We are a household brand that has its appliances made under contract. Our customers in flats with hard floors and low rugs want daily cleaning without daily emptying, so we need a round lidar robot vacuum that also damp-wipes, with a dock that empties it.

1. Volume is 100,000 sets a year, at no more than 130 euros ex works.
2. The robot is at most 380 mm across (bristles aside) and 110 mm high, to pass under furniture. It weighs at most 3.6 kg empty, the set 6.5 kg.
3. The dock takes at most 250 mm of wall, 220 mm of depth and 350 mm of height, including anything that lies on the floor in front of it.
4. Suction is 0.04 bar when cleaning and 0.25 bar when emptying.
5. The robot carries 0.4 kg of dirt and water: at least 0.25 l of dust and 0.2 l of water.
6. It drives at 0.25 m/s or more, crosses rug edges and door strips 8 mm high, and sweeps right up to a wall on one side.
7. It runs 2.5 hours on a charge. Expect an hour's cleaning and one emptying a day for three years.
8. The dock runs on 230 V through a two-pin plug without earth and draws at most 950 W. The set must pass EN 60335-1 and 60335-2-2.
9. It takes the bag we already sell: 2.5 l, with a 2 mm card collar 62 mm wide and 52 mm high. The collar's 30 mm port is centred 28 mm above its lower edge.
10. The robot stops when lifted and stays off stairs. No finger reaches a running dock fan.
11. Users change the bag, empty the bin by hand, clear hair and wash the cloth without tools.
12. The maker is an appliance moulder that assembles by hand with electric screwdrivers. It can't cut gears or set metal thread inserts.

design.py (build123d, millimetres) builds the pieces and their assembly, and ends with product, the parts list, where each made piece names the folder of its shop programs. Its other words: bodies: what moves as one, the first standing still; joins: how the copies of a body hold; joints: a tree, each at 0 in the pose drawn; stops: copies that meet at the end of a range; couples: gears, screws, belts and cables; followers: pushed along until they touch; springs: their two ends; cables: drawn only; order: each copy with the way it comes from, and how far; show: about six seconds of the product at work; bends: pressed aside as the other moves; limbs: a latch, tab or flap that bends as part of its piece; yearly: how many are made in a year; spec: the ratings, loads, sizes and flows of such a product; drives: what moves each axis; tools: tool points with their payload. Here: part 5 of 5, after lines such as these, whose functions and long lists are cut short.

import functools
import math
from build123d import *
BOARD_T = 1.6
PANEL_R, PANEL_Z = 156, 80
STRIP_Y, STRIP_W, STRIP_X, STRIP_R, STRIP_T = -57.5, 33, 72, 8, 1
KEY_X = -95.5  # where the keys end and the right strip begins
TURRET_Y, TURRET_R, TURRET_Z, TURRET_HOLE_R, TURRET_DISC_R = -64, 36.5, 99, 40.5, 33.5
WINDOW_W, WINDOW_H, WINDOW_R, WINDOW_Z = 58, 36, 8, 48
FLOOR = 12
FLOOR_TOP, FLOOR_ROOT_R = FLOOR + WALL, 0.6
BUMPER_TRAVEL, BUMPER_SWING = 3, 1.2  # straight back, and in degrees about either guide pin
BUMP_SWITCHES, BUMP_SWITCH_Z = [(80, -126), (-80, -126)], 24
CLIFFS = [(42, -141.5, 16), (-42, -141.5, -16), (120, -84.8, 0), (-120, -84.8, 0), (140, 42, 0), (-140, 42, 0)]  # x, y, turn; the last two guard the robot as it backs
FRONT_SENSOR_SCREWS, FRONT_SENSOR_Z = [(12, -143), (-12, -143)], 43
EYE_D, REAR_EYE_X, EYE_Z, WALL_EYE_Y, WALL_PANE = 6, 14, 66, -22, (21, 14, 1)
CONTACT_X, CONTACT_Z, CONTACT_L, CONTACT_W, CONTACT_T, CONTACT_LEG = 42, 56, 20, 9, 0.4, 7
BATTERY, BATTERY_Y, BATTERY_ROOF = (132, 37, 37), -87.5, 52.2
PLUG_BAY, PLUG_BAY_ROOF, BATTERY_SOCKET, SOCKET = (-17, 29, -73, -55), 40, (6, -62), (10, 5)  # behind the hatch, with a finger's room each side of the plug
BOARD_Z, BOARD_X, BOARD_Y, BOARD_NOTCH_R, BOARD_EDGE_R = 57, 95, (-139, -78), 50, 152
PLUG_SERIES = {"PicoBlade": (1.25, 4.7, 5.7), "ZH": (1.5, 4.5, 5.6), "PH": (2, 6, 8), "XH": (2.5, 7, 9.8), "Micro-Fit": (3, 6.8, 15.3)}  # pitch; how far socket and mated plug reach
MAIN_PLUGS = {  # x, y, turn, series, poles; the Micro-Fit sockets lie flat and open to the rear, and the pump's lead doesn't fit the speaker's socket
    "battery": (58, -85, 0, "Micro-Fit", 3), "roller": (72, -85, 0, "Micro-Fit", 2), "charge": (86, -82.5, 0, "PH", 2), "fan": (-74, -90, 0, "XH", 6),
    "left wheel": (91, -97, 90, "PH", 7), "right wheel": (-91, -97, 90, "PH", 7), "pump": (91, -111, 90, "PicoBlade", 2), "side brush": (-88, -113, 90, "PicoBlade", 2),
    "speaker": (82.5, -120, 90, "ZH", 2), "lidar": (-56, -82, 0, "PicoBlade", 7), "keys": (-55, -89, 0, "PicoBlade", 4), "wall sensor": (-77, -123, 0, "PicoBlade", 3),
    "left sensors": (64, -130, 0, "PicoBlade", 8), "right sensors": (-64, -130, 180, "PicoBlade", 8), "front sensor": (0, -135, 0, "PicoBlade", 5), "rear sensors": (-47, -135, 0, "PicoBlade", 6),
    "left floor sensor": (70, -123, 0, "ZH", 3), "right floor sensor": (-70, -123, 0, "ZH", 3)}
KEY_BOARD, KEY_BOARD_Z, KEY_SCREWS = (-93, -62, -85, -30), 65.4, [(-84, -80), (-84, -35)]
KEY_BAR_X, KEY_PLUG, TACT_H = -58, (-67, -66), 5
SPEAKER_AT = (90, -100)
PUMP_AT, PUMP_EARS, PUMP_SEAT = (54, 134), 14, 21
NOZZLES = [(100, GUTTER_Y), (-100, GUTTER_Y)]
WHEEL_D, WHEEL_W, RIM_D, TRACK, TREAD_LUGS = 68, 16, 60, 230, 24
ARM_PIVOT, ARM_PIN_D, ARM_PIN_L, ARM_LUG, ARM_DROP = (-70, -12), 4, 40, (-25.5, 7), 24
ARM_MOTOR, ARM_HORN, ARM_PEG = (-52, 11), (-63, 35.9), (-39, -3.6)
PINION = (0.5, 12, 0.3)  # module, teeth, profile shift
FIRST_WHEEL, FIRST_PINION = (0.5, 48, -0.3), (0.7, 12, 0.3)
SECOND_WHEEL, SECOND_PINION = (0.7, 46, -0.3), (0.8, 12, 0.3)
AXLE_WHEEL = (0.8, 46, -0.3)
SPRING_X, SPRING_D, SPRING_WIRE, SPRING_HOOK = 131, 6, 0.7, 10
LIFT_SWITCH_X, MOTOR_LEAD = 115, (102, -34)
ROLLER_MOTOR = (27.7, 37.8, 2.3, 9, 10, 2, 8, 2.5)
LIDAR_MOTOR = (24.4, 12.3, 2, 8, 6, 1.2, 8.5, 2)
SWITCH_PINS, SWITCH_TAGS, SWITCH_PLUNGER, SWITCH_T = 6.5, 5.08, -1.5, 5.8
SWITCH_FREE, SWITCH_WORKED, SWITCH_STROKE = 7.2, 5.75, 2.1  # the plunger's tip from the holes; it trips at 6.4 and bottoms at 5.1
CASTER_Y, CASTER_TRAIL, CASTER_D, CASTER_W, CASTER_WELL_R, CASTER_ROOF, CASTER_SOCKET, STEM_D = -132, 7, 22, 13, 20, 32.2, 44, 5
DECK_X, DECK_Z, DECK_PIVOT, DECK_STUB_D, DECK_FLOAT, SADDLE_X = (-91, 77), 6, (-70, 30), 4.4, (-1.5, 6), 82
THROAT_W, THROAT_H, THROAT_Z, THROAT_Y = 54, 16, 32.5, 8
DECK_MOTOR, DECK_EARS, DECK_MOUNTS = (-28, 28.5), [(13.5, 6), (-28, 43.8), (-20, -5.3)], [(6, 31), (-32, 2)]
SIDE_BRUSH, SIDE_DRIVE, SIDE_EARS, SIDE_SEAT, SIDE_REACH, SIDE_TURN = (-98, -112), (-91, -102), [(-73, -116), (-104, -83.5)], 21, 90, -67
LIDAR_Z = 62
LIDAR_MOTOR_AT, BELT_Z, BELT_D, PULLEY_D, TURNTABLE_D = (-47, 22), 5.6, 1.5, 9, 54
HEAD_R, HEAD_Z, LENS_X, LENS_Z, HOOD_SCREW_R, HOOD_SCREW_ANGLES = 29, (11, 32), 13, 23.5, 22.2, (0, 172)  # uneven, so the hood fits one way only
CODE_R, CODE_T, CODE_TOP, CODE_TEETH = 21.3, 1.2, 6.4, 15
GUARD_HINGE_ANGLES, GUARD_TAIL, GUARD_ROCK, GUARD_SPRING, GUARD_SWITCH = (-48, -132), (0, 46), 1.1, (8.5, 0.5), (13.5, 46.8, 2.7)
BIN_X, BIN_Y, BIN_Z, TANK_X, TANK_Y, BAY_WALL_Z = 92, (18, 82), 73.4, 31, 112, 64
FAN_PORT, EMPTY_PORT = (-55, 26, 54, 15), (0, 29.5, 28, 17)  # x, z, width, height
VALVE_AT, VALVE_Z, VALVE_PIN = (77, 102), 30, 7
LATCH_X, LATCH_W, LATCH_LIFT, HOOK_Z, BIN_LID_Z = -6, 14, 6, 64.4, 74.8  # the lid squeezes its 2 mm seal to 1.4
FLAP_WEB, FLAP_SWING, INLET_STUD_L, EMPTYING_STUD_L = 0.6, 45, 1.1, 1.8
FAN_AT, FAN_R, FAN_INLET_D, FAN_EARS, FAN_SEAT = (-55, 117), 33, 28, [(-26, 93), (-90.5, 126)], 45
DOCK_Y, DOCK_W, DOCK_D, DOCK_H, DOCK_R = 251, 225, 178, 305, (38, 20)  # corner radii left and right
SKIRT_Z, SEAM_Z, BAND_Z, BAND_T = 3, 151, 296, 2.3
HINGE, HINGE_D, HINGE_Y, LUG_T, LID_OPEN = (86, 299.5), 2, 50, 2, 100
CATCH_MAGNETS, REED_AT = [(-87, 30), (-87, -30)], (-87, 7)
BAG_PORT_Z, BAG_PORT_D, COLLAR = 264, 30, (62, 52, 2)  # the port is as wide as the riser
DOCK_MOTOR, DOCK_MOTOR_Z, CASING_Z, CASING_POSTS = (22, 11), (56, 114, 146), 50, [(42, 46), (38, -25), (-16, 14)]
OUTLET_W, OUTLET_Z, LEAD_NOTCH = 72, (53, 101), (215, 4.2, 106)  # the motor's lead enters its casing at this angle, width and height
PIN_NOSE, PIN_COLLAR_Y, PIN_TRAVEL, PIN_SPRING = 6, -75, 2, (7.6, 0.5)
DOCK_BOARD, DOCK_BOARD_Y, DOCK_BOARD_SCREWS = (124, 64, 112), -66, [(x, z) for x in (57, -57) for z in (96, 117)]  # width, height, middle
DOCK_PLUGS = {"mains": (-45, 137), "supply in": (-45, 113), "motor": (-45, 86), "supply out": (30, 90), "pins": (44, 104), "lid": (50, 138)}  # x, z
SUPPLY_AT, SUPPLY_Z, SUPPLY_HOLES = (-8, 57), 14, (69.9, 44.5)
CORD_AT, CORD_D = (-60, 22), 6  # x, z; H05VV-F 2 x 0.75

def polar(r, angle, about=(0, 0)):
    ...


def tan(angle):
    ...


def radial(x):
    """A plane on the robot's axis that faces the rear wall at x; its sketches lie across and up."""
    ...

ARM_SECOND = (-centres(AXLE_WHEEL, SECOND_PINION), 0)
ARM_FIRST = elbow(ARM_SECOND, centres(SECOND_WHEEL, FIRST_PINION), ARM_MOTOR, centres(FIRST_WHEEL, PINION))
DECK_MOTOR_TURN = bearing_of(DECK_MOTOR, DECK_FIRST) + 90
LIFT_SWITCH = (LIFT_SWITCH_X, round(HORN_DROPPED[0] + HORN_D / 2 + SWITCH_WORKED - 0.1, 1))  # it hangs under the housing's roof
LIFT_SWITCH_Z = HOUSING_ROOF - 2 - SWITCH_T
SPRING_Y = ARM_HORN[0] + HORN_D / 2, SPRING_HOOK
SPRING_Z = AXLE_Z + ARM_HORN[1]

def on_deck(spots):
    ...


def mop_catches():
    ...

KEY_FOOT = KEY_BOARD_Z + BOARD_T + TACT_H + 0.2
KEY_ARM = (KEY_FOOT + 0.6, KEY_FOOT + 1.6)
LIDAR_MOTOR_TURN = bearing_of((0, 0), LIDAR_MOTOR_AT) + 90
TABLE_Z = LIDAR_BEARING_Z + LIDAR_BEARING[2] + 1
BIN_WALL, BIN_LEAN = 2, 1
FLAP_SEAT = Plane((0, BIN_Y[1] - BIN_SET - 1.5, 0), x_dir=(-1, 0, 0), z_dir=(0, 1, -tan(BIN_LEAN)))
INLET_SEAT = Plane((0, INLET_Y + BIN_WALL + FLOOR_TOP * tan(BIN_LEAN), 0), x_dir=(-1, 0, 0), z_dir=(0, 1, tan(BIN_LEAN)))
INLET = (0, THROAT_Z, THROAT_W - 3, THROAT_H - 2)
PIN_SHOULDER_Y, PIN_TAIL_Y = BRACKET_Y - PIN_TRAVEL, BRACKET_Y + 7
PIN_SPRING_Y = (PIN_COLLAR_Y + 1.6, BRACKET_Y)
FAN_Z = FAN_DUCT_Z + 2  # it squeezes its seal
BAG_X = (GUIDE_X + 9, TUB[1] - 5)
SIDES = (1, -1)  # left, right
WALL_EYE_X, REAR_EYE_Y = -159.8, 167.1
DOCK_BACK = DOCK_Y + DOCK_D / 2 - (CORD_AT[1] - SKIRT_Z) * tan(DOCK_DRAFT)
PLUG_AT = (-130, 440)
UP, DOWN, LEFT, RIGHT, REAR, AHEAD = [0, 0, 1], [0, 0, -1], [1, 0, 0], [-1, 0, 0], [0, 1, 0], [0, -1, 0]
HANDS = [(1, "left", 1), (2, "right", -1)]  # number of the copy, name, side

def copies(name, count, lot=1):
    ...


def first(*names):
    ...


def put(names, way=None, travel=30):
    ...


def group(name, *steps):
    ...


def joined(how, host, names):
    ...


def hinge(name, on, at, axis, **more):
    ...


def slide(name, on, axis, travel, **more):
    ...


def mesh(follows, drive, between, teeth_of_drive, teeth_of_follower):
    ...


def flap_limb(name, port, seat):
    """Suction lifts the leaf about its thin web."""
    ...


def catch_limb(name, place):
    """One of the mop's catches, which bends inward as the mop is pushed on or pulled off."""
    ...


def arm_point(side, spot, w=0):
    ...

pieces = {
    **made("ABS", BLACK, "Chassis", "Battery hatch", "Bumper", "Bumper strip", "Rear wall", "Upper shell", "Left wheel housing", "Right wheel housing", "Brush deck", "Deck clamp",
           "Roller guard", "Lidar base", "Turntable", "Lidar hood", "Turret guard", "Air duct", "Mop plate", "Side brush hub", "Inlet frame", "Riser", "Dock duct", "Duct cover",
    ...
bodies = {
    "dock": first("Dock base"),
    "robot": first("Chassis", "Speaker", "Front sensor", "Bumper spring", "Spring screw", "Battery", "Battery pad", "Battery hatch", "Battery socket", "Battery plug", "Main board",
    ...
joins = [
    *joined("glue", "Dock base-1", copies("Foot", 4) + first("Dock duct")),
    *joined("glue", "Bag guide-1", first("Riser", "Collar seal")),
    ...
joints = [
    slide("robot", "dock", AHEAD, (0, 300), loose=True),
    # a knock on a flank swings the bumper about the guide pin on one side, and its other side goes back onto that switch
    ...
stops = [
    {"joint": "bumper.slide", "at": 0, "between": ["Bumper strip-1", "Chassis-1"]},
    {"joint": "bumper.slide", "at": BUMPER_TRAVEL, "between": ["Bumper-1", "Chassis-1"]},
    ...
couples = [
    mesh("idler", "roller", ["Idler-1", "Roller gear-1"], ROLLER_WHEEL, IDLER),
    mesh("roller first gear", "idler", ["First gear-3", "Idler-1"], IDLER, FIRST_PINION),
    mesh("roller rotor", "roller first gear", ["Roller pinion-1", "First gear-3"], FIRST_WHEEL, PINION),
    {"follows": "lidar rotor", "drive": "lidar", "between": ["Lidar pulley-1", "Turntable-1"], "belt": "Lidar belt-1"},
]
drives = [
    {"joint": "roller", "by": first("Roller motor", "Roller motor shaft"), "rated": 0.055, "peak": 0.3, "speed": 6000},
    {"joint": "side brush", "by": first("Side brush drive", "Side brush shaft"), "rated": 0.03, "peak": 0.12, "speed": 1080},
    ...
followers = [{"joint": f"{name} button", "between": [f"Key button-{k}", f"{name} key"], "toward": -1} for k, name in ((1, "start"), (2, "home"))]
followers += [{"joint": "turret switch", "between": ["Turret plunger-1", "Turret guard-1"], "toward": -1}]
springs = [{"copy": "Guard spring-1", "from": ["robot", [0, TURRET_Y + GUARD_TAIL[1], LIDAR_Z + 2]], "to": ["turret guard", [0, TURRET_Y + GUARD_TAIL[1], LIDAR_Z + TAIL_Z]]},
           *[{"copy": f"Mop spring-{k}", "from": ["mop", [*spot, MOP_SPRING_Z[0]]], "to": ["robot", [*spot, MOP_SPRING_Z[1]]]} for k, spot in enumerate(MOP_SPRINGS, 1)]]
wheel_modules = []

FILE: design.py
for k, hand, side in HANDS:
    arm, housing, cover, out, back = f"{hand.title()} gear arm-1", f"{hand.title()} wheel housing-1", f"{hand.title()} gear cover-1", [side, 0, 0], [-side, 0, 0]
    own = lambda *names: [f"{name}-{k}" for name in names]
    bodies |= {
        f"{hand} arm": [arm, cover] + own("Inner bush", "Outer bush", "Wheel motor") + copies("Arm cover screw", 3, k) + copies("Arm gear pin", 2, k) + copies("Wheel motor screw", 2, k),
        f"{hand} wheel": own("Axle", "Axle gear", "Wheel hub", "Tyre"),
        f"{hand} second gear": own("Second gear"),
        f"{hand} first gear": own("First gear"),
        f"{hand} rotor": own("Wheel motor shaft", "Wheel pinion"),
        f"{hand} lift switch": own("Lift plunger"),
        f"{hand} bump switch": own("Bump plunger"),
        f"{hand} charging pin": own("Charging pin"),
    }
    joins += [*joined("press", arm, own("Inner bush") + copies("Arm gear pin", 2, k)), *joined("press", cover, own("Outer bush")), *joined("press", housing, own("Pivot pin")),
              *joined("glue", housing, own("Lift switch")),
              *joined("press", f"Axle-{k}", own("Axle gear", "Wheel hub")), own("Wheel pinion", "Wheel motor shaft") + ["press"], own("Tyre", "Wheel hub") + ["overmould"]]
    joints += [
        hinge(f"{hand} arm", "robot", arm_point(side, ARM_PIVOT), RIGHT, range=[0, ARM_DROP], lifted=True, holds_by="load"),
        hinge(f"{hand} wheel", f"{hand} arm", arm_point(side, (0, 0)), LEFT),
        hinge(f"{hand} second gear", f"{hand} arm", arm_point(side, ARM_SECOND), LEFT),
        hinge(f"{hand} first gear", f"{hand} arm", arm_point(side, ARM_FIRST), LEFT),
        hinge(f"{hand} rotor", f"{hand} arm", arm_point(side, ARM_MOTOR), LEFT),
        slide(f"{hand} lift switch", "robot", REAR, (0, SWITCH_STROKE)),
        slide(f"{hand} bump switch", "robot", REAR, (0, SWITCH_STROKE)),
        slide(f"{hand} charging pin", "dock", REAR, (-PIN_TRAVEL, PIN_TRAVEL), holds_by="load"),
    ]
    stops += [{"joint": f"{hand} arm", "at": 0, "between": [arm, housing]}, {"joint": f"{hand} arm", "at": ARM_DROP, "between": [arm, "Chassis-1"]},
              {"joint": f"{hand} charging pin", "at": -PIN_TRAVEL, "between": [f"Charging pin-{k}", "Front panel-1"]},
              {"joint": f"{hand} charging pin", "at": PIN_TRAVEL, "between": [f"Charging pin-{k}", "Dock base-1"]}]
    couples += [mesh(f"{hand} second gear", f"{hand} wheel", own("Second gear", "Axle gear"), AXLE_WHEEL, SECOND_PINION),
                mesh(f"{hand} first gear", f"{hand} second gear", own("First gear", "Second gear"), SECOND_WHEEL, FIRST_PINION),
                mesh(f"{hand} rotor", f"{hand} first gear", own("Wheel pinion", "First gear"), FIRST_WHEEL, PINION)]
    followers += [{"joint": f"{hand} lift switch", "between": [f"Lift plunger-{k}", arm], "toward": -1},
                  {"joint": f"{hand} bump switch", "between": [f"Bump plunger-{k}", "Bumper-1"], "toward": -1}]
    springs += [{"copy": f"Wheel spring-{k}", "from": [f"{hand} arm", [side * SPRING_X, SPRING_Y[0], SPRING_Z]], "to": ["robot", [side * SPRING_X, SPRING_Y[1], SPRING_Z]]},
                {"copy": f"Pin spring-{k}", "from": [f"{hand} charging pin", [side * CONTACT_X, DOCK_Y + PIN_SPRING_Y[0], CONTACT_Z]],
                 "to": ["dock", [side * CONTACT_X, DOCK_Y + PIN_SPRING_Y[1], CONTACT_Z]]}]
    drives += [{"joint": f"{hand} wheel", "by": own("Wheel motor", "Wheel motor shaft"), "rated": 0.12, "peak": 0.6, "speed": 504}]  # 58.8:1 at 73 %
    wheel_modules += [
        group(f"{hand} axle", put(own("Axle gear")), put(own("Axle"), out, 35)),
        group(f"{hand} cover", put(cover), put(own("Outer bush"), back, 10)),
        group(f"{hand} wheel", put(own("Wheel hub")), put(own("Tyre"), out, 20)),
        group(f"{hand} arm", put(arm), put(own("Inner bush") + copies("Arm gear pin", 2, k), out, 20), put(own("Wheel motor", "Wheel motor shaft"), back, 40),
              put(copies("Wheel motor screw", 2, k), out, 20), put(own("Wheel pinion"), out, 15), put(own("First gear"), out, 15), put(f"@{hand} axle", out, 35),
              put(own("Second gear"), out, 20), put(f"@{hand} cover", out, 10), put(copies("Arm cover screw", 3, k), out, 12), put(f"@{hand} wheel", back, 30)),
        group(f"{hand} wheel module", put(housing), put(own("Lift switch", "Lift plunger"), DOWN, 55), put(f"@{hand} arm", DOWN, 70), put(own("Pivot pin"), back, 45),
              put(own("Wheel spring"), UP, 15)),
    ]

order = [
    *wheel_modules,
    group("caster", put("Caster fork-1"), put("Caster stem-1", DOWN, 45), put("Caster wheel-1", DOWN, 25), put("Caster pin-1", LEFT, 30)),
    group("roller gear", put("Roller gear-1"), put(first("Tail bearing inner ring", "Tail bearing outer ring"), LEFT, 10)),
    group("roller gearbox", put("Roller gear case-1"), put(copies("Case gear pin", 2), LEFT, 20), put(first("Drive bearing inner ring", "Drive bearing outer ring"), LEFT, 20),
          put(first("Roller motor", "Roller motor shaft"), RIGHT, 20),
          put(copies("Roller motor screw", 2), LEFT, 20), put("Roller pinion-1", LEFT, 15), put("First gear-3", LEFT, 15), put("Idler-1", LEFT, 15), put("@roller gear", LEFT, 30),
          put("Roller gear cover-1", LEFT, 10), put(copies("Case cover screw", 3), LEFT, 12)),
    group("roller", put("Roller core-1"), put("Roller blade-1", AHEAD, 15), put("Roller blade-2", REAR, 15), put("Bristle strip-1", UP, 15), put("Bristle strip-2", DOWN, 15),
          put(first("Roller bearing inner ring", "Roller bearing outer ring"), RIGHT, 10), put("Roller cap-1", RIGHT, 12)),
    group("roller guard", put("Roller guard-1"), put("Guard lip-1", DOWN, 10)),
    group("inlet", put("Inlet frame-1"), put("Deck bellows-1", AHEAD, 30), put("Inlet gasket-1", REAR, 10)),
    group("deck", put("Brush deck-1"), put("@roller", DOWN, 45), put("@roller gearbox", LEFT, 45), put(copies("Gear case screw", 2), RIGHT, 185), put("@inlet", REAR, 15)),
    group("side brush", put("Side brush hub-1"), put("Side tuft-1", [*polar(1, SIDE_TURN), 0], 12), put("Side tuft-2", [*polar(-1, SIDE_TURN), 0], 12)),
    group("lidar head", put("Turntable-1"), put("Power coil-2", DOWN, 10), put("Angle sensor-1", UP, 15), put("Ranging module-1", UP, 10), put(copies("Module screw", 2), UP, 20),
          put("Lidar hood-1", UP, 25), put(copies("Hood screw", 2), DOWN, 15)),
    group("turret guard", put("Turret guard-1"), put("Turret disc-1", UP, 5)),
    group("lidar", put("Lidar base-1"), put(first("Lidar motor", "Lidar motor shaft"), DOWN, 12), put(copies("Lidar motor screw", 2), UP, 12), put("Lidar pulley-1", UP, 10),
          put("Power coil-1", UP, 10), put(first("Lidar bearing inner ring", "Lidar bearing outer ring"), UP, 10), put("@lidar head", UP, 12), {"put": ["Lidar belt-1"], "in_place": "wound"},
          put(first("Turret switch", "Turret plunger"), UP, 15), put("Guard spring-1", UP, 15), put("@turret guard", UP, 30), put(copies("Guard screw", 3), UP, 40)),
    group("fan unit", put("Air duct-1"), put("Bin gasket-1", AHEAD, 10), put("Fan seal-1", UP, 15), put(first("Fan", "Fan rotor"), UP, 15), put(copies("Fan screw", 2), UP, 35)),
    group("rear wall", put("Rear wall-1"), put(copies("Docking receiver", 2), AHEAD, 10), *[put(f"Rear contact-{k}", list(radial(side * CONTACT_X).z_dir), 12) for k, _, side in HANDS]),
    group("key board", put("Key board-1"), *[put([f"Key switch-{k}", f"Key button-{k}"], UP, 5) for k in (1, 2)]),
    group("upper shell", put("Upper shell-1"), put(copies("Shell magnet", 3), UP, 10), put("Keypad-1", DOWN, 35), put("@key board", DOWN, 30), put(copies("Key board screw", 2), DOWN, 25)),
    group("bumper", put("Bumper-1"), put("Bumper window-1", AHEAD, 10), put("Wall pane-1", RIGHT, 10)),
    group("bin lid", put("Bin lid-1"), put("Bin lid seal-1", DOWN, 16)),
    group("bin", put("Bin-1"), put("Tank valve-1", DOWN, 25), put("Inlet flap-1", REAR, 8), put("Emptying flap-1", REAR, 8), put("Bin filter-1", [0, tan(BIN_LEAN), 1], 65),
          put("Tank pickup-1", UP, 60), put("Tank lid-1", UP, 8), put("Tank plug-1", UP, 8), put("@bin lid", UP, 16), put("Bin hinge pin-1", RIGHT, 25), put("Bin hinge pin-2", LEFT, 25)),
    group("top panel", put("Top panel-1"), put(copies("Panel magnet", 3), DOWN, 8), put(first("Left strip", "Right strip"), UP, 5)),
    group("mop", put("Mop plate-1"), put("Mop cloth-1", DOWN, 5), put(copies("Mop spring", 2), UP, 15)),
    group("robot", put("Chassis-1"), put("@caster", DOWN, 40), put("Caster clip-1", RIGHT, 12), put(copies("Cliff sensor", 6) + first("Speaker", "Water coupling", "Wall sensor"), UP, 60),
          put(["Bump switch-1", "Bump plunger-1"], UP, 45), put(["Bump switch-2", "Bump plunger-2"], UP, 45), put("Bumper spring-1", UP, 45), put("Spring screw-1", UP, 40),
          put("Battery socket-1", UP, 45), put("Front sensor-1", UP, 30), put(copies("Sensor screw", 2), UP, 35),
          put(first("Side brush drive", "Side brush shaft"), UP, 65), put(copies("Side drive screw", 2), UP, 55),
          put("@left wheel module", UP, 70), put("@right wheel module", UP, 70), put(copies("Housing screw", 6), DOWN, 25),
          put("@deck", UP, 75), put(copies("Deck clamp", 2), UP, 45), put(copies("Clamp screw", 4), UP, 50), put(copies("Inlet screw", 2), DOWN, 25),
          put("@fan unit", UP, 55), put(copies("Duct screw", 3), DOWN, 25), put("Water pump-1", UP, 60), put(copies("Pump screw", 2), UP, 60),
          put("Main board-1", UP, 20), put(copies("Main board screw", 4), UP, 25), put("@lidar", UP, 30), put(copies("Lidar screw", 4), UP, 45),
          put("@rear wall", UP, 65), put("@upper shell", UP, 50), put(copies("Shell screw", 10), DOWN, 75),
          put("@bumper", AHEAD, 200), put("Bumper strip-1", DOWN, 18), put(copies("Strip screw", 6), DOWN, 18),
          put("Battery pad-1", DOWN, 52), put("Battery-1", DOWN, 50), put("Battery plug-1", DOWN, 35), put("Battery hatch-1", DOWN, 18), put(copies("Hatch screw", 4), DOWN, 22),
          put("@roller guard", DOWN, 20), put("@side brush", DOWN, 15), put("@mop", DOWN, 20), put("@bin", UP, 70), put("@top panel", UP, 28)),

    group("dock board", put("Dock board-1"), put("Beam baffle-1", AHEAD, 8)),
    group("bag guide", put("Bag guide-1"), put("Collar seal-1", LEFT, 10)),
    group("front panel", put("Front panel-1"), put("@dock board", REAR, 14), put(copies("Dock board screw", 4), REAR, 15)),
    group("lower shell", put("Dock lower shell-1"), put("Light pipe-1", REAR, 10), put("Exhaust pad-1", RIGHT, 10), put("Exhaust pad-2", LEFT, 10), put("Strain relief-1", REAR, 15)),
    group("dock lid", put("Dock lid-1"), put(first("Lid gasket") + copies("Lid magnet", 3), DOWN, 16)),
    group("bag chamber", put("Bag chamber-1"), put(copies("Catch magnet", 2), UP, 12), put("Reed switch-1", DOWN, 15), put("Riser-1", DOWN, 90), put("@bag guide", UP, 75),
          put("Fan filter-1", UP, 150), put("Filter guard-1", UP, 145)),
    group("dock top", put("Dock upper shell-1"), put("@bag chamber", UP, 255)),
    group("mouth", put("Mouth tube-1"), put("Dock mouth-1", AHEAD, 15)),
    group("duct cover", put("Duct cover-1"), put("Cover gasket-1", UP, 5)),
    put("Dock base-1"), put(copies("Foot", 4), DOWN, 5),
    put(copies("Pin spring", 2), AHEAD, 20), put(copies("Charging pin", 2), AHEAD, 35), put("@front panel", AHEAD, 35), put(copies("Front panel screw", 4), REAR, 11),
    {"put": ["Dock duct-1"], "path": [[0, 0, 10], [-5, 11.5, 0], [0, 0, 140]]}, put(copies("Dock duct screw", 3), DOWN, 15), put("@mouth", AHEAD, 40),
    put("@duct cover", DOWN, 10), put(copies("Duct cover screw", 2), DOWN, 15), put("Riser seal-1", UP, 110),
    put("Power supply-1", REAR, 70), put(copies("Supply screw", 4), UP, 45), put("Motor casing-1", UP, 200), put(copies("Casing screw", 3), UP, 110), put("Lower motor mount-1", UP, 100),
    put(first("Vacuum motor", "Vacuum rotor"), UP, 100), put("Upper motor mount-1", UP, 45), put("@lower shell", UP, 250),
    put("@dock top", UP, 110),  # the cord and the lid switch are plugged in through the deck's hatch before the top comes down
    put(copies("Chamber screw", 4), DOWN, 168), put(first("Bag collar", "Dust bag"), UP, 135),
    put("@dock lid", UP, 18), put("Hinge rod-1", REAR, 150), put("Mains plug-1", UP, 40), put("@robot", AHEAD, 60),
]


def headings(points):
    return [(Vector(b) - Vector(a)).normalized() for a, b in zip(points[:1] + points[:-1], points[1:] + points[-1:])]


def cable(d, finish, *points, body="robot", end=None):
    """A cable through these points; its last one may lie on another body."""
    owners = [body] * (len(points) - 1) + [end or body]
    return {"d": d, "finish": finish, "through": [[owner, list(point), list(way)] for owner, point, way in zip(owners, points, headings(points))]}


def cores(d, finishes, *points, pins=(), tags=(), across=(1, 0.3, 0), **owners):
    """Single cores side by side along one way; at its ends they may part, each to its own pin and tag."""
    across, sides = Vector(across), []
    for way in headings(points):
        across = (across - way * across.dot(way)).normalized()
        sides.append(across * d)
    middle = (len(finishes) - 1) / 2
    ways = [[tuple(Vector(point) + side * (k - middle)) for point, side in zip(points, sides)] for k in range(len(finishes))]
    return [cable(d, finish, *(pins[k] if pins else ()), *way, *tags[k:k + 1], **owners) for k, (finish, way) in enumerate(zip(finishes, ways))]


def pins_of(name, start=1):
    """For each pole of a plug on the main board: where its one wire is crimped, and where that leaves the housing."""
    x, y, turn, series, poles = MAIN_PLUGS[name]
    pitch, *reaches = PLUG_SERIES[series]
    spots = [polar(pitch * (number - (poles + 1) / 2), turn, (x, y)) for number in range(start, poles + 1)]
    top = BOARD_Z + BOARD_T
    return [[(u, v + reach, top + 2.4) if series == "Micro-Fit" else (u, v, top + reach) for reach in reaches] for u, v in spots]


def dock_plug(name, high=9, aside=0):
    x, z = DOCK_PLUGS[name]
    return x + aside, DOCK_Y + DOCK_BOARD_Y + BOARD_T + high, z


def handed(side, *points):
    return [(side * x, y, z) for x, y, z in points]


RED, DARK, RIBBON, HOSE = "red rubber", "black rubber", "grey rubber", "clear"
POWER, SIGNAL, SENSOR = (RED, DARK), (RIBBON, DARK), (RED, RIBBON, DARK)
SHEATH_D = 4  # H03VV-F two-core, so that mains is twice insulated wherever it runs
ROLLER_TAGS = [(DECK_X[1] - ROLLER_MOTOR[1] - 2.5, *on_deck([polar(s * ROLLER_MOTOR[0] / 3, DECK_MOTOR_TURN, DECK_MOTOR)])[0]) for s in SIDES]
LIDAR_TAGS = [(x, TURRET_Y + y, LIDAR_Z - LIDAR_MOTOR[1] - 2.5) for x, y in (polar(s * LIDAR_MOTOR[0] / 3, LIDAR_MOTOR_TURN, LIDAR_MOTOR_AT) for s in SIDES)]
TURRET_TAGS = [(GUARD_SWITCH[0] + x, TURRET_Y + GUARD_SWITCH[1] - SWITCH_T / 2, LIDAR_Z + GUARD_SWITCH[2] - 5) for x in (-SWITCH_TAGS, 0)]
CHARGE_WAY = [(88, -78, 71.5), (93, -68, 72.5), (96.5, -52, 72.5), (96.5, 40, 72.5), (97, 100, 68), (90, 120, 64), (66, 143, 60)]
REAR_EYE_WAY = [(-49, -131, 69), (-56, -124, 72), (-88, -103, 73.2), (-98.5, -76, 73.2), (-97.5, -20, 73), (-97.5, 40, 73), (-98, 92, 72.5), (-88, 126, 68), (-45, 142, 66)]
PACK_Z = FLOOR + BATTERY[2] / 2
cables = [
    # the pack's lead is long enough to lay the pack beside the hatch while it is plugged
    *cores(1.6, SENSOR, *[(x, -69.7, PACK_Z) for x in (-62, -40, -22, -16)], (-11.5, -66.5, 29), (-9, -61, 22), (0, -58.5, 17), (14, -58.5, 17), (23, -60, 17), (23, -65, 17),
           (14, -65, 17), (7.5, -62.5, 19), (*BATTERY_SOCKET, PLUG_BAY_ROOF - 16), across=(0, 0, 1)),
    *cores(1.6, SENSOR, (56.5, -65, 60.5), (48, -62.5, 59), (31, -62, 56.5), (12, -62, 56), (*BATTERY_SOCKET, PLUG_BAY_ROOF + 9), pins=pins_of("battery")),
    cable(1.4, RED, *pins_of("charge")[0], *CHARGE_WAY, (49.8, 153.2, CONTACT_Z)),
    cable(1.4, DARK, *pins_of("charge")[1], *[(x + 1.5, y - 0.5, z) for x, y, z in CHARGE_WAY[:-1]], (63, 142, 58), (40, 141, 58), (0, 143, 57), (-38, 143, 60.5), (-47, 149, 60), (-49.8, 153.2, CONTACT_Z)),
    *cores(1, POWER, (94, -108, 68), (97, -98, 69), (97, -80, 69), (97, -55, 69), (97.5, 40, 69), (98.5, 70, 60), (98, 100, 50), (91, 121, 46), (74, 137, 42), (63.5, 137, 40), pins=pins_of("pump")),
    *cores(1.2, (RED, RED, DARK, DARK, RIBBON, RIBBON), (-80, -91, 72), (-90, -90, 71), (-99, -76, 70.5), (-99, -20, 70), (-99, 40, 70), (-98, 90, 69), (-86, 111, 71), (-73, 117, 70),
           pins=pins_of("fan")),

    *cores(0.8, SENSOR, *REAR_EYE_WAY, (-22, 146, 66), (-REAR_EYE_X, REAR_EYE_Y - 4.6, EYE_Z), pins=pins_of("rear sensors")),
    *cores(0.8, SENSOR, *[(x, y, z - 0.9) for x, y, z in REAR_EYE_WAY], (-22, 145, 64), (2, 151, 65), (REAR_EYE_X, REAR_EYE_Y - 4.6, EYE_Z), pins=pins_of("rear sensors", 4)),
    *cores(1.6, POWER, (71, -64, 63), (64, -56, 69), (44, -38, 68), (30, -34, 59), (26, -43, 50), pins=pins_of("roller"), tags=ROLLER_TAGS, end="deck"),
    *cores(1, POWER, (-91, -117, 67), (-96, -122, 62), (-97, -118, 55), (-94, -106, 53), (-92, -100, 48), pins=pins_of("side brush")),
    *cores(1, POWER, (-58, -77, 66), (-58, -70, 61), (-58, -60, 51), (-53, -49, 41), pins=pins_of("lidar"), tags=LIDAR_TAGS),
    *cores(0.8, SENSOR, (-55, -77, 66), (-54, -70, 60), (-46, -62, 57), (-20, -63, 56), (-4, TURRET_Y, 57), (0, TURRET_Y, LIDAR_Z + 1.5), pins=pins_of("lidar", 3)),
    *cores(0.8, SIGNAL, (-52, -77, 66), (-51, -70, 60), (-42, -60, 54.5), (-20, -44, 54.5), (6, -27, 54.5), (10.5, -21, 56), pins=pins_of("lidar", 6), tags=TURRET_TAGS),
    *cores(0.8, SENSOR, *[(0, TURRET_Y, LIDAR_Z + z) for z in (TABLE_Z - 1.5, HEAD_Z[0] + 1, HEAD_Z[0] + 5.5)], body="lidar"),
    *cores(0.8, SENSOR + (DARK,), *[(0, TURRET_Y + y, LIDAR_Z + HEAD_Z[0] + z) for y, z in ((CODE_R, 1.4), (CODE_R - 1.5, 3.4), (CODE_R - 3, 5.5))], body="lidar"),
    *cores(1, POWER, (86, -123, 67), (92, -125, 61), (93, -117, 50), (91, -104, 28), (*SPEAKER_AT, FLOOR_TOP + 5), pins=pins_of("speaker")),
    # the keys' lead lies in a loop, so that the upper shell can be lifted off and laid aside
    *cores(0.8, SENSOR + (RIBBON,), (-58, -86, 67), (-61, -80, 63), (-63, -72, 58), (-66, -56, 56), (-74, -30, 56), (-76, -5, 56), (-82, 3, 56), (-88, -5, 56), (-87, -40, 56), (-80, -62, 54),
           (-71, -66, 55), (*KEY_PLUG, KEY_BOARD_Z - 4.2), pins=pins_of("keys")),
    *cores(0.8, SENSOR + (RIBBON, RIBBON), (0, -140, 67), (0, -149, 64), (0, -152, FRONT_SENSOR_Z + 13), pins=pins_of("front sensor")),
    *cores(0.8, SENSOR, (-82, -123, 68), (-104, -114, 64), (-126, -100, 62), (-142, -76, 70), (-151, -55, 66), (-150, -32, 53), (WALL_EYE_X + 4.6, WALL_EYE_Y, WINDOW_Z), pins=pins_of("wall sensor")),
    cable(4, HOSE, (VALVE_AT[0], VALVE_AT[1] + 11, 21), (77, 121, 28), (74, 126, 48), (67, 131, 63), (60, 133.5, 63), (PUMP_AT[0] + 4, PUMP_AT[1], 56)),
    cable(4, HOSE, (PUMP_AT[0] - 4, PUMP_AT[1], 56), (48, 132, 63), (43, 124, 63), (50, 120, 51), (70, 119, 41), (88, 122, 38), (106, 122, 38), (115, 111, 38), (110, 88, 38), (101, 71, 32),
          (*NOZZLES[0], FLOOR_TOP + 6)),
    cable(4, HOSE, (48, 132, 63), (30, 130, 63), (-20, 136, 63), (-60, 145, 62), (-90, 131, 58), (-106, 122, 50), (-115, 110, 43), (-111, 88, 38), (-101, 71, 32),
          (*NOZZLES[1], FLOOR_TOP + 6)),  # it leaves the other by a tee

    cable(CORD_D, DARK, (PLUG_AT[0] + 38, PLUG_AT[1], 18.25), (-60, 430, 8), (-47, 400, 4), (-59, 366, 19), (CORD_AT[0], DOCK_BACK + 6, CORD_AT[1]), (CORD_AT[0], DOCK_BACK - 10, CORD_AT[1]),
          (-72, 316, 26), (-91, 301, 46), (-95, 264, 94), (-91, 237, 125), (-76, 225, 136), (-56, 222, 138), (-46, 211, 137), dock_plug("mains"), body="dock"),
    cable(SHEATH_D, DARK, dock_plug("supply in"), (-46, 208, 112), (-55, 222, 96), (-74, 227, 70), (-81, 251, 56), (-70, 277, 44), (-50, 298, 36), (-42.5, 308, SUPPLY_Z + 10), body="dock"),
    cable(SHEATH_D, DARK, dock_plug("motor"), (-44, 208, 88), (-36, 220, 102), (*polar(54, LEAD_NOTCH[0], (DOCK_MOTOR[0], DOCK_Y + DOCK_MOTOR[1])), LEAD_NOTCH[2] + SHEATH_D / 2 + 0.1),
          (-11, 236, 104), (-2, 231, 90), (6, 229, 77), (15, 229, DOCK_MOTOR_Z[0] + 16), body="dock"),
    *cores(1.4, POWER, (26.5, 308, SUPPLY_Z + 10), (34, 309, 29), (50, 304, 26), (70, 285, 26), (86, 255, 30), (88, 222, 44), (84, 197, 76), (62, 195, 88), (42, 200, 91), dock_plug("supply out"), body="dock"),
    # the lid switch's lead has a loop beside the tub, so that it is plugged with the top lifted
    *cores(1, SIGNAL, dock_plug("lid", PLUG_SERIES["ZH"][2]), (50, 201, 141), (47, 202, 151), (42, 193, 156.5), (20, 176, 156.5), (-50, 176, 156.5), (-84, 188, 157), (-95, 220, 172), (-97, 285, 185), (-97, 298, 215),
           (-97, 240, 222), (-96, 226, 250), (-89, 250, 278), (REED_AT[0], DOCK_Y + REED_AT[1], BAND_Z - 4), body="dock"),
    cable(1.6, RED, dock_plug("pins", aside=1), (45, 201, 98), (44, 205, 70), (CONTACT_X, 203, 58), (CONTACT_X, DOCK_Y + PIN_TAIL_Y, CONTACT_Z), body="dock", end="left charging pin"),
    cable(1.6, DARK, dock_plug("pins", aside=-1), (42, 201, 98), (34, 201, 72), (15, 200, 60), (-20, 203, 58), (-37, 205, 57), (-CONTACT_X, DOCK_Y + PIN_TAIL_Y, CONTACT_Z), body="dock", end="right charging pin"),
]
for k, hand, side in HANDS:
    wheel, sensors = functools.partial(pins_of, f"{hand} wheel"), functools.partial(pins_of, f"{hand} sensors")
    cables += [
        *cores(0.9, POWER + SENSOR, *handed(side, (96, -94, 70), (101, -82, 71), (102, -62, 72), (102, -43, 73), (102, -35, 70), (*MOTOR_LEAD, 63), (101.6, -35, 57), (101.6, -42, 52)),
               pins=wheel(1), end=f"{hand} arm"),
        *cores(0.8, SIGNAL, *handed(side, (95, -89, 71), (100, -80, 72.5), (102, -62, 73.5), (102, -42, 74), (102, -33, 70), (102, -33, 63), (103.5, -31, 59), (108, -28.5, 59)),
               pins=wheel(6), tags=handed(side, *[(LIFT_SWITCH_X - x, LIFT_SWITCH[1] + 5, LIFT_SWITCH_Z + SWITCH_T / 2) for x in (0, SWITCH_TAGS)])),
        *cores(0.8, SENSOR, *handed(side, (59, -135, 67), (55, -141.5, 60), (47, -143, 42), (*CLIFFS[0][:2], FLOOR_TOP + 11)), pins=sensors(1)),
        *cores(0.8, SENSOR, *handed(side, (70, -129, 68), (90, -126, 64), (104, -110, 53), (109, -90, 40), (*CLIFFS[2][:2], FLOOR_TOP + 11)), pins=sensors(4)),
        # the rear floor sensor's lead passes outside the wheel housing
        *cores(0.8, SENSOR, *handed(side, (75, -122.5, 70.5), (84, -121, 72), (104, -114, 69), (126, -100, 67), (142, -76, 72.5), (151, -55, 69.5), (150, -30, 62), (151, 0, 48), (151, 24, 38),
                                    (146, 38, 33), (*CLIFFS[4][:2], FLOOR_TOP + 11)), pins=pins_of(f"{hand} floor sensor")),
        *cores(0.8, SIGNAL, *handed(side, (72, -133, 66), (78, -134, 58), (80, -127, 48), (80, -119, 38)), pins=sensors(7),
               tags=handed(side, *[(BUMP_SWITCHES[0][0] + x, BUMP_SWITCHES[0][1] + 5, BUMP_SWITCH_Z + SWITCH_T / 2) for x in (0, SWITCH_TAGS)])),
    ]

WHEEL_TURN = math.degrees(300 / (WHEEL_D / 2))
CASTER_TURN = math.degrees(300 / (CASTER_D / 2))

product = {
    "name": "Lidar robot vacuum with self-emptying dock",
    "yearly": 100000,
    "pieces": pieces,
    "bodies": bodies,
    "joins": joins,
    "joints": joints,
    "stops": stops,
    "couples": couples,
    "followers": followers,
    "springs": springs,
    "bends": [["Bumper spring-1", "Bumper-1"], ["Side tuft-2", "Tyre-2"], ["Deck bellows-1", "Brush deck-1"]],
    "limbs": [{"name": name, "of": "Keypad-1", "box": [[KEY_X - 1, min(STRIP_Y, STRIP_Y + s * 17), KEY_FOOT - 1], [KEY_BAR_X, max(STRIP_Y, STRIP_Y + s * 17), PANEL_Z + 1]],
               "at": [KEY_BAR_X, STRIP_Y, KEY_ARM[0] + 0.5], "axis": AHEAD, "range": [0, 1]} for name, s in (("start key", 1), ("home key", -1))]
    + [flap_limb("Inlet flap", INLET, INLET_SEAT), flap_limb("Emptying flap", EMPTY_PORT, FLAP_SEAT),
       {"name": "bin latch", "of": "Bin lid-1", "box": [[LATCH_X - LATCH_W / 2 - 1, BIN_Y[1] - 0.5, HOOK_Z - 4], [LATCH_X + LATCH_W / 2 + 1, BIN_Y[1] + 9, BIN_LID_Z]],
        "at": [LATCH_X, BIN_Y[1] + 1.7, BIN_LID_Z], "axis": LEFT, "range": [0, LATCH_LIFT]}]
    + [catch_limb(f"mop catch {k}", place) for k, place in enumerate(mop_catches(), 1)],
    "drives": drives,
    "tools": [{"on": "Bin-1", "at": [0, sum(BIN_Y) / 2, BIN_Z / 2], "payload_kg": 0.4}],
    # Robot rails: battery 14.4 V (12 to 16.8), 4.5 A, behind its protection board, a 7 A fuse and a main switch that the start key closes and the controller holds (cable "battery");
    # 5 V 1.5 A from a step-down converter, fed by that rail or by the dock; 3.3 V 0.4 A from a regulator on that.
    # Charging: 24 V from the rear contacts ("charge") to a charger chip, 1 A and 16.7 V, with shunt, timer and the pack's thermistor; it lies ahead of the main switch and wakes a flat pack.
    # Wheel motors: an H-bridge each, limited to 1.5 A; their Hall encoders and the lift switches go to the controller ("left wheel", "right wheel"). A wheel that hangs free stops all motors.
    # Roller 0.7 A (3.8 A peak) and side brush 0.15 A (0.8 A stalled) on the battery: a low-side switch, a diode, a shunt and a resettable fuse each ("roller", "side brush").
    # Pump and lidar motor on 5 V: a low-side switch and a diode each ("pump", "lidar"). Fan: battery 2.8 A (5.8 A peak) on doubled poles, with speed and tacho lines to its own driver ("fan").
    # Ranging module: switched 5 V and data across the coils ("lidar"); it reads the angle sensor and sends each range with its bearing. Speaker: amplifier on 5 V ("speaker").
    # Cliff, wall, front and docking sensors, bumper and turret switches and keys: an input each ("left sensors", "right sensors", "left floor sensor", "right floor sensor", "wall sensor", "front sensor", "rear sensors", "lidar", "keys").
    # Dock, double-insulated and without earth: 230 V 4.2 A through a fuse to the power supply ("supply in"), and through an inrush limiter and a relay in each pole to the vacuum motor ("motor").
    # 24 V 1.25 A ("supply out") feeds the board. The charging pins ("pins") carry only a 0.5 mA probe until it finds the robot's 10 k, and then 24 V through a switch and a shunt.
    # The lid's reed switch ("lid") lies in the feed of both relay coils. No axis has a brake.
    "cables": cables,
    "order": order,
    "show": [
        {"move": {"lidar": 720, "fan": 1440, "roller": 360, "side brush": 360, "inlet flap": FLAP_SWING}, "seconds": 1, "steady": True},
        {"move": {"robot": 300, "left wheel": WHEEL_TURN, "right wheel": WHEEL_TURN, "caster wheel": CASTER_TURN, "lidar": 2160, "fan": 4320, "roller": 1800, "side brush": 1440},
         "seconds": 2, "steady": True},
        {"move": {"bumper.slide": BUMPER_TRAVEL, "turret guard": GUARD_ROCK}, "seconds": 0.3},
        {"move": {"bumper.slide": 0, "turret guard": 0, "robot": 0, "left wheel": 0, "right wheel": 0, "caster wheel": 0, "lidar": 3600, "roller": 2880, "side brush": 2160}, "seconds": 1.7},
        {"move": {"dock fan": 2880, "emptying flap": FLAP_SWING}, "seconds": 0.5, "steady": True},
        {"move": {"dock lid": LID_OPEN, "inlet flap": 0, "emptying flap": 0}, "seconds": 1},
    ],
    # the mass is an estimate: 3.2 kg of robot and 2.7 kg of dock
    "spec": {"grams": 5900, "volts": 230, "watts": 950, "run_hours": 2.5, "flows": [
        {"of": "air", "bar": 0.04, "in": [0, THROAT_Y - 6, THROAT_Z], "out": [FAN_AT[0] - FAN_R - 3, FAN_AT[1] - 12, FAN_Z + 8], "open": {"inlet flap": FLAP_SWING}},  # cleaning
        {"of": "air", "bar": 0.25, "in": [0, sum(BIN_Y) / 2, EMPTY_PORT[1]], "out": [sum(BAG_X) / 2, DOCK_Y, BAG_PORT_Z], "open": {"emptying flap": FLAP_SWING}},  # emptying
    ]},
}
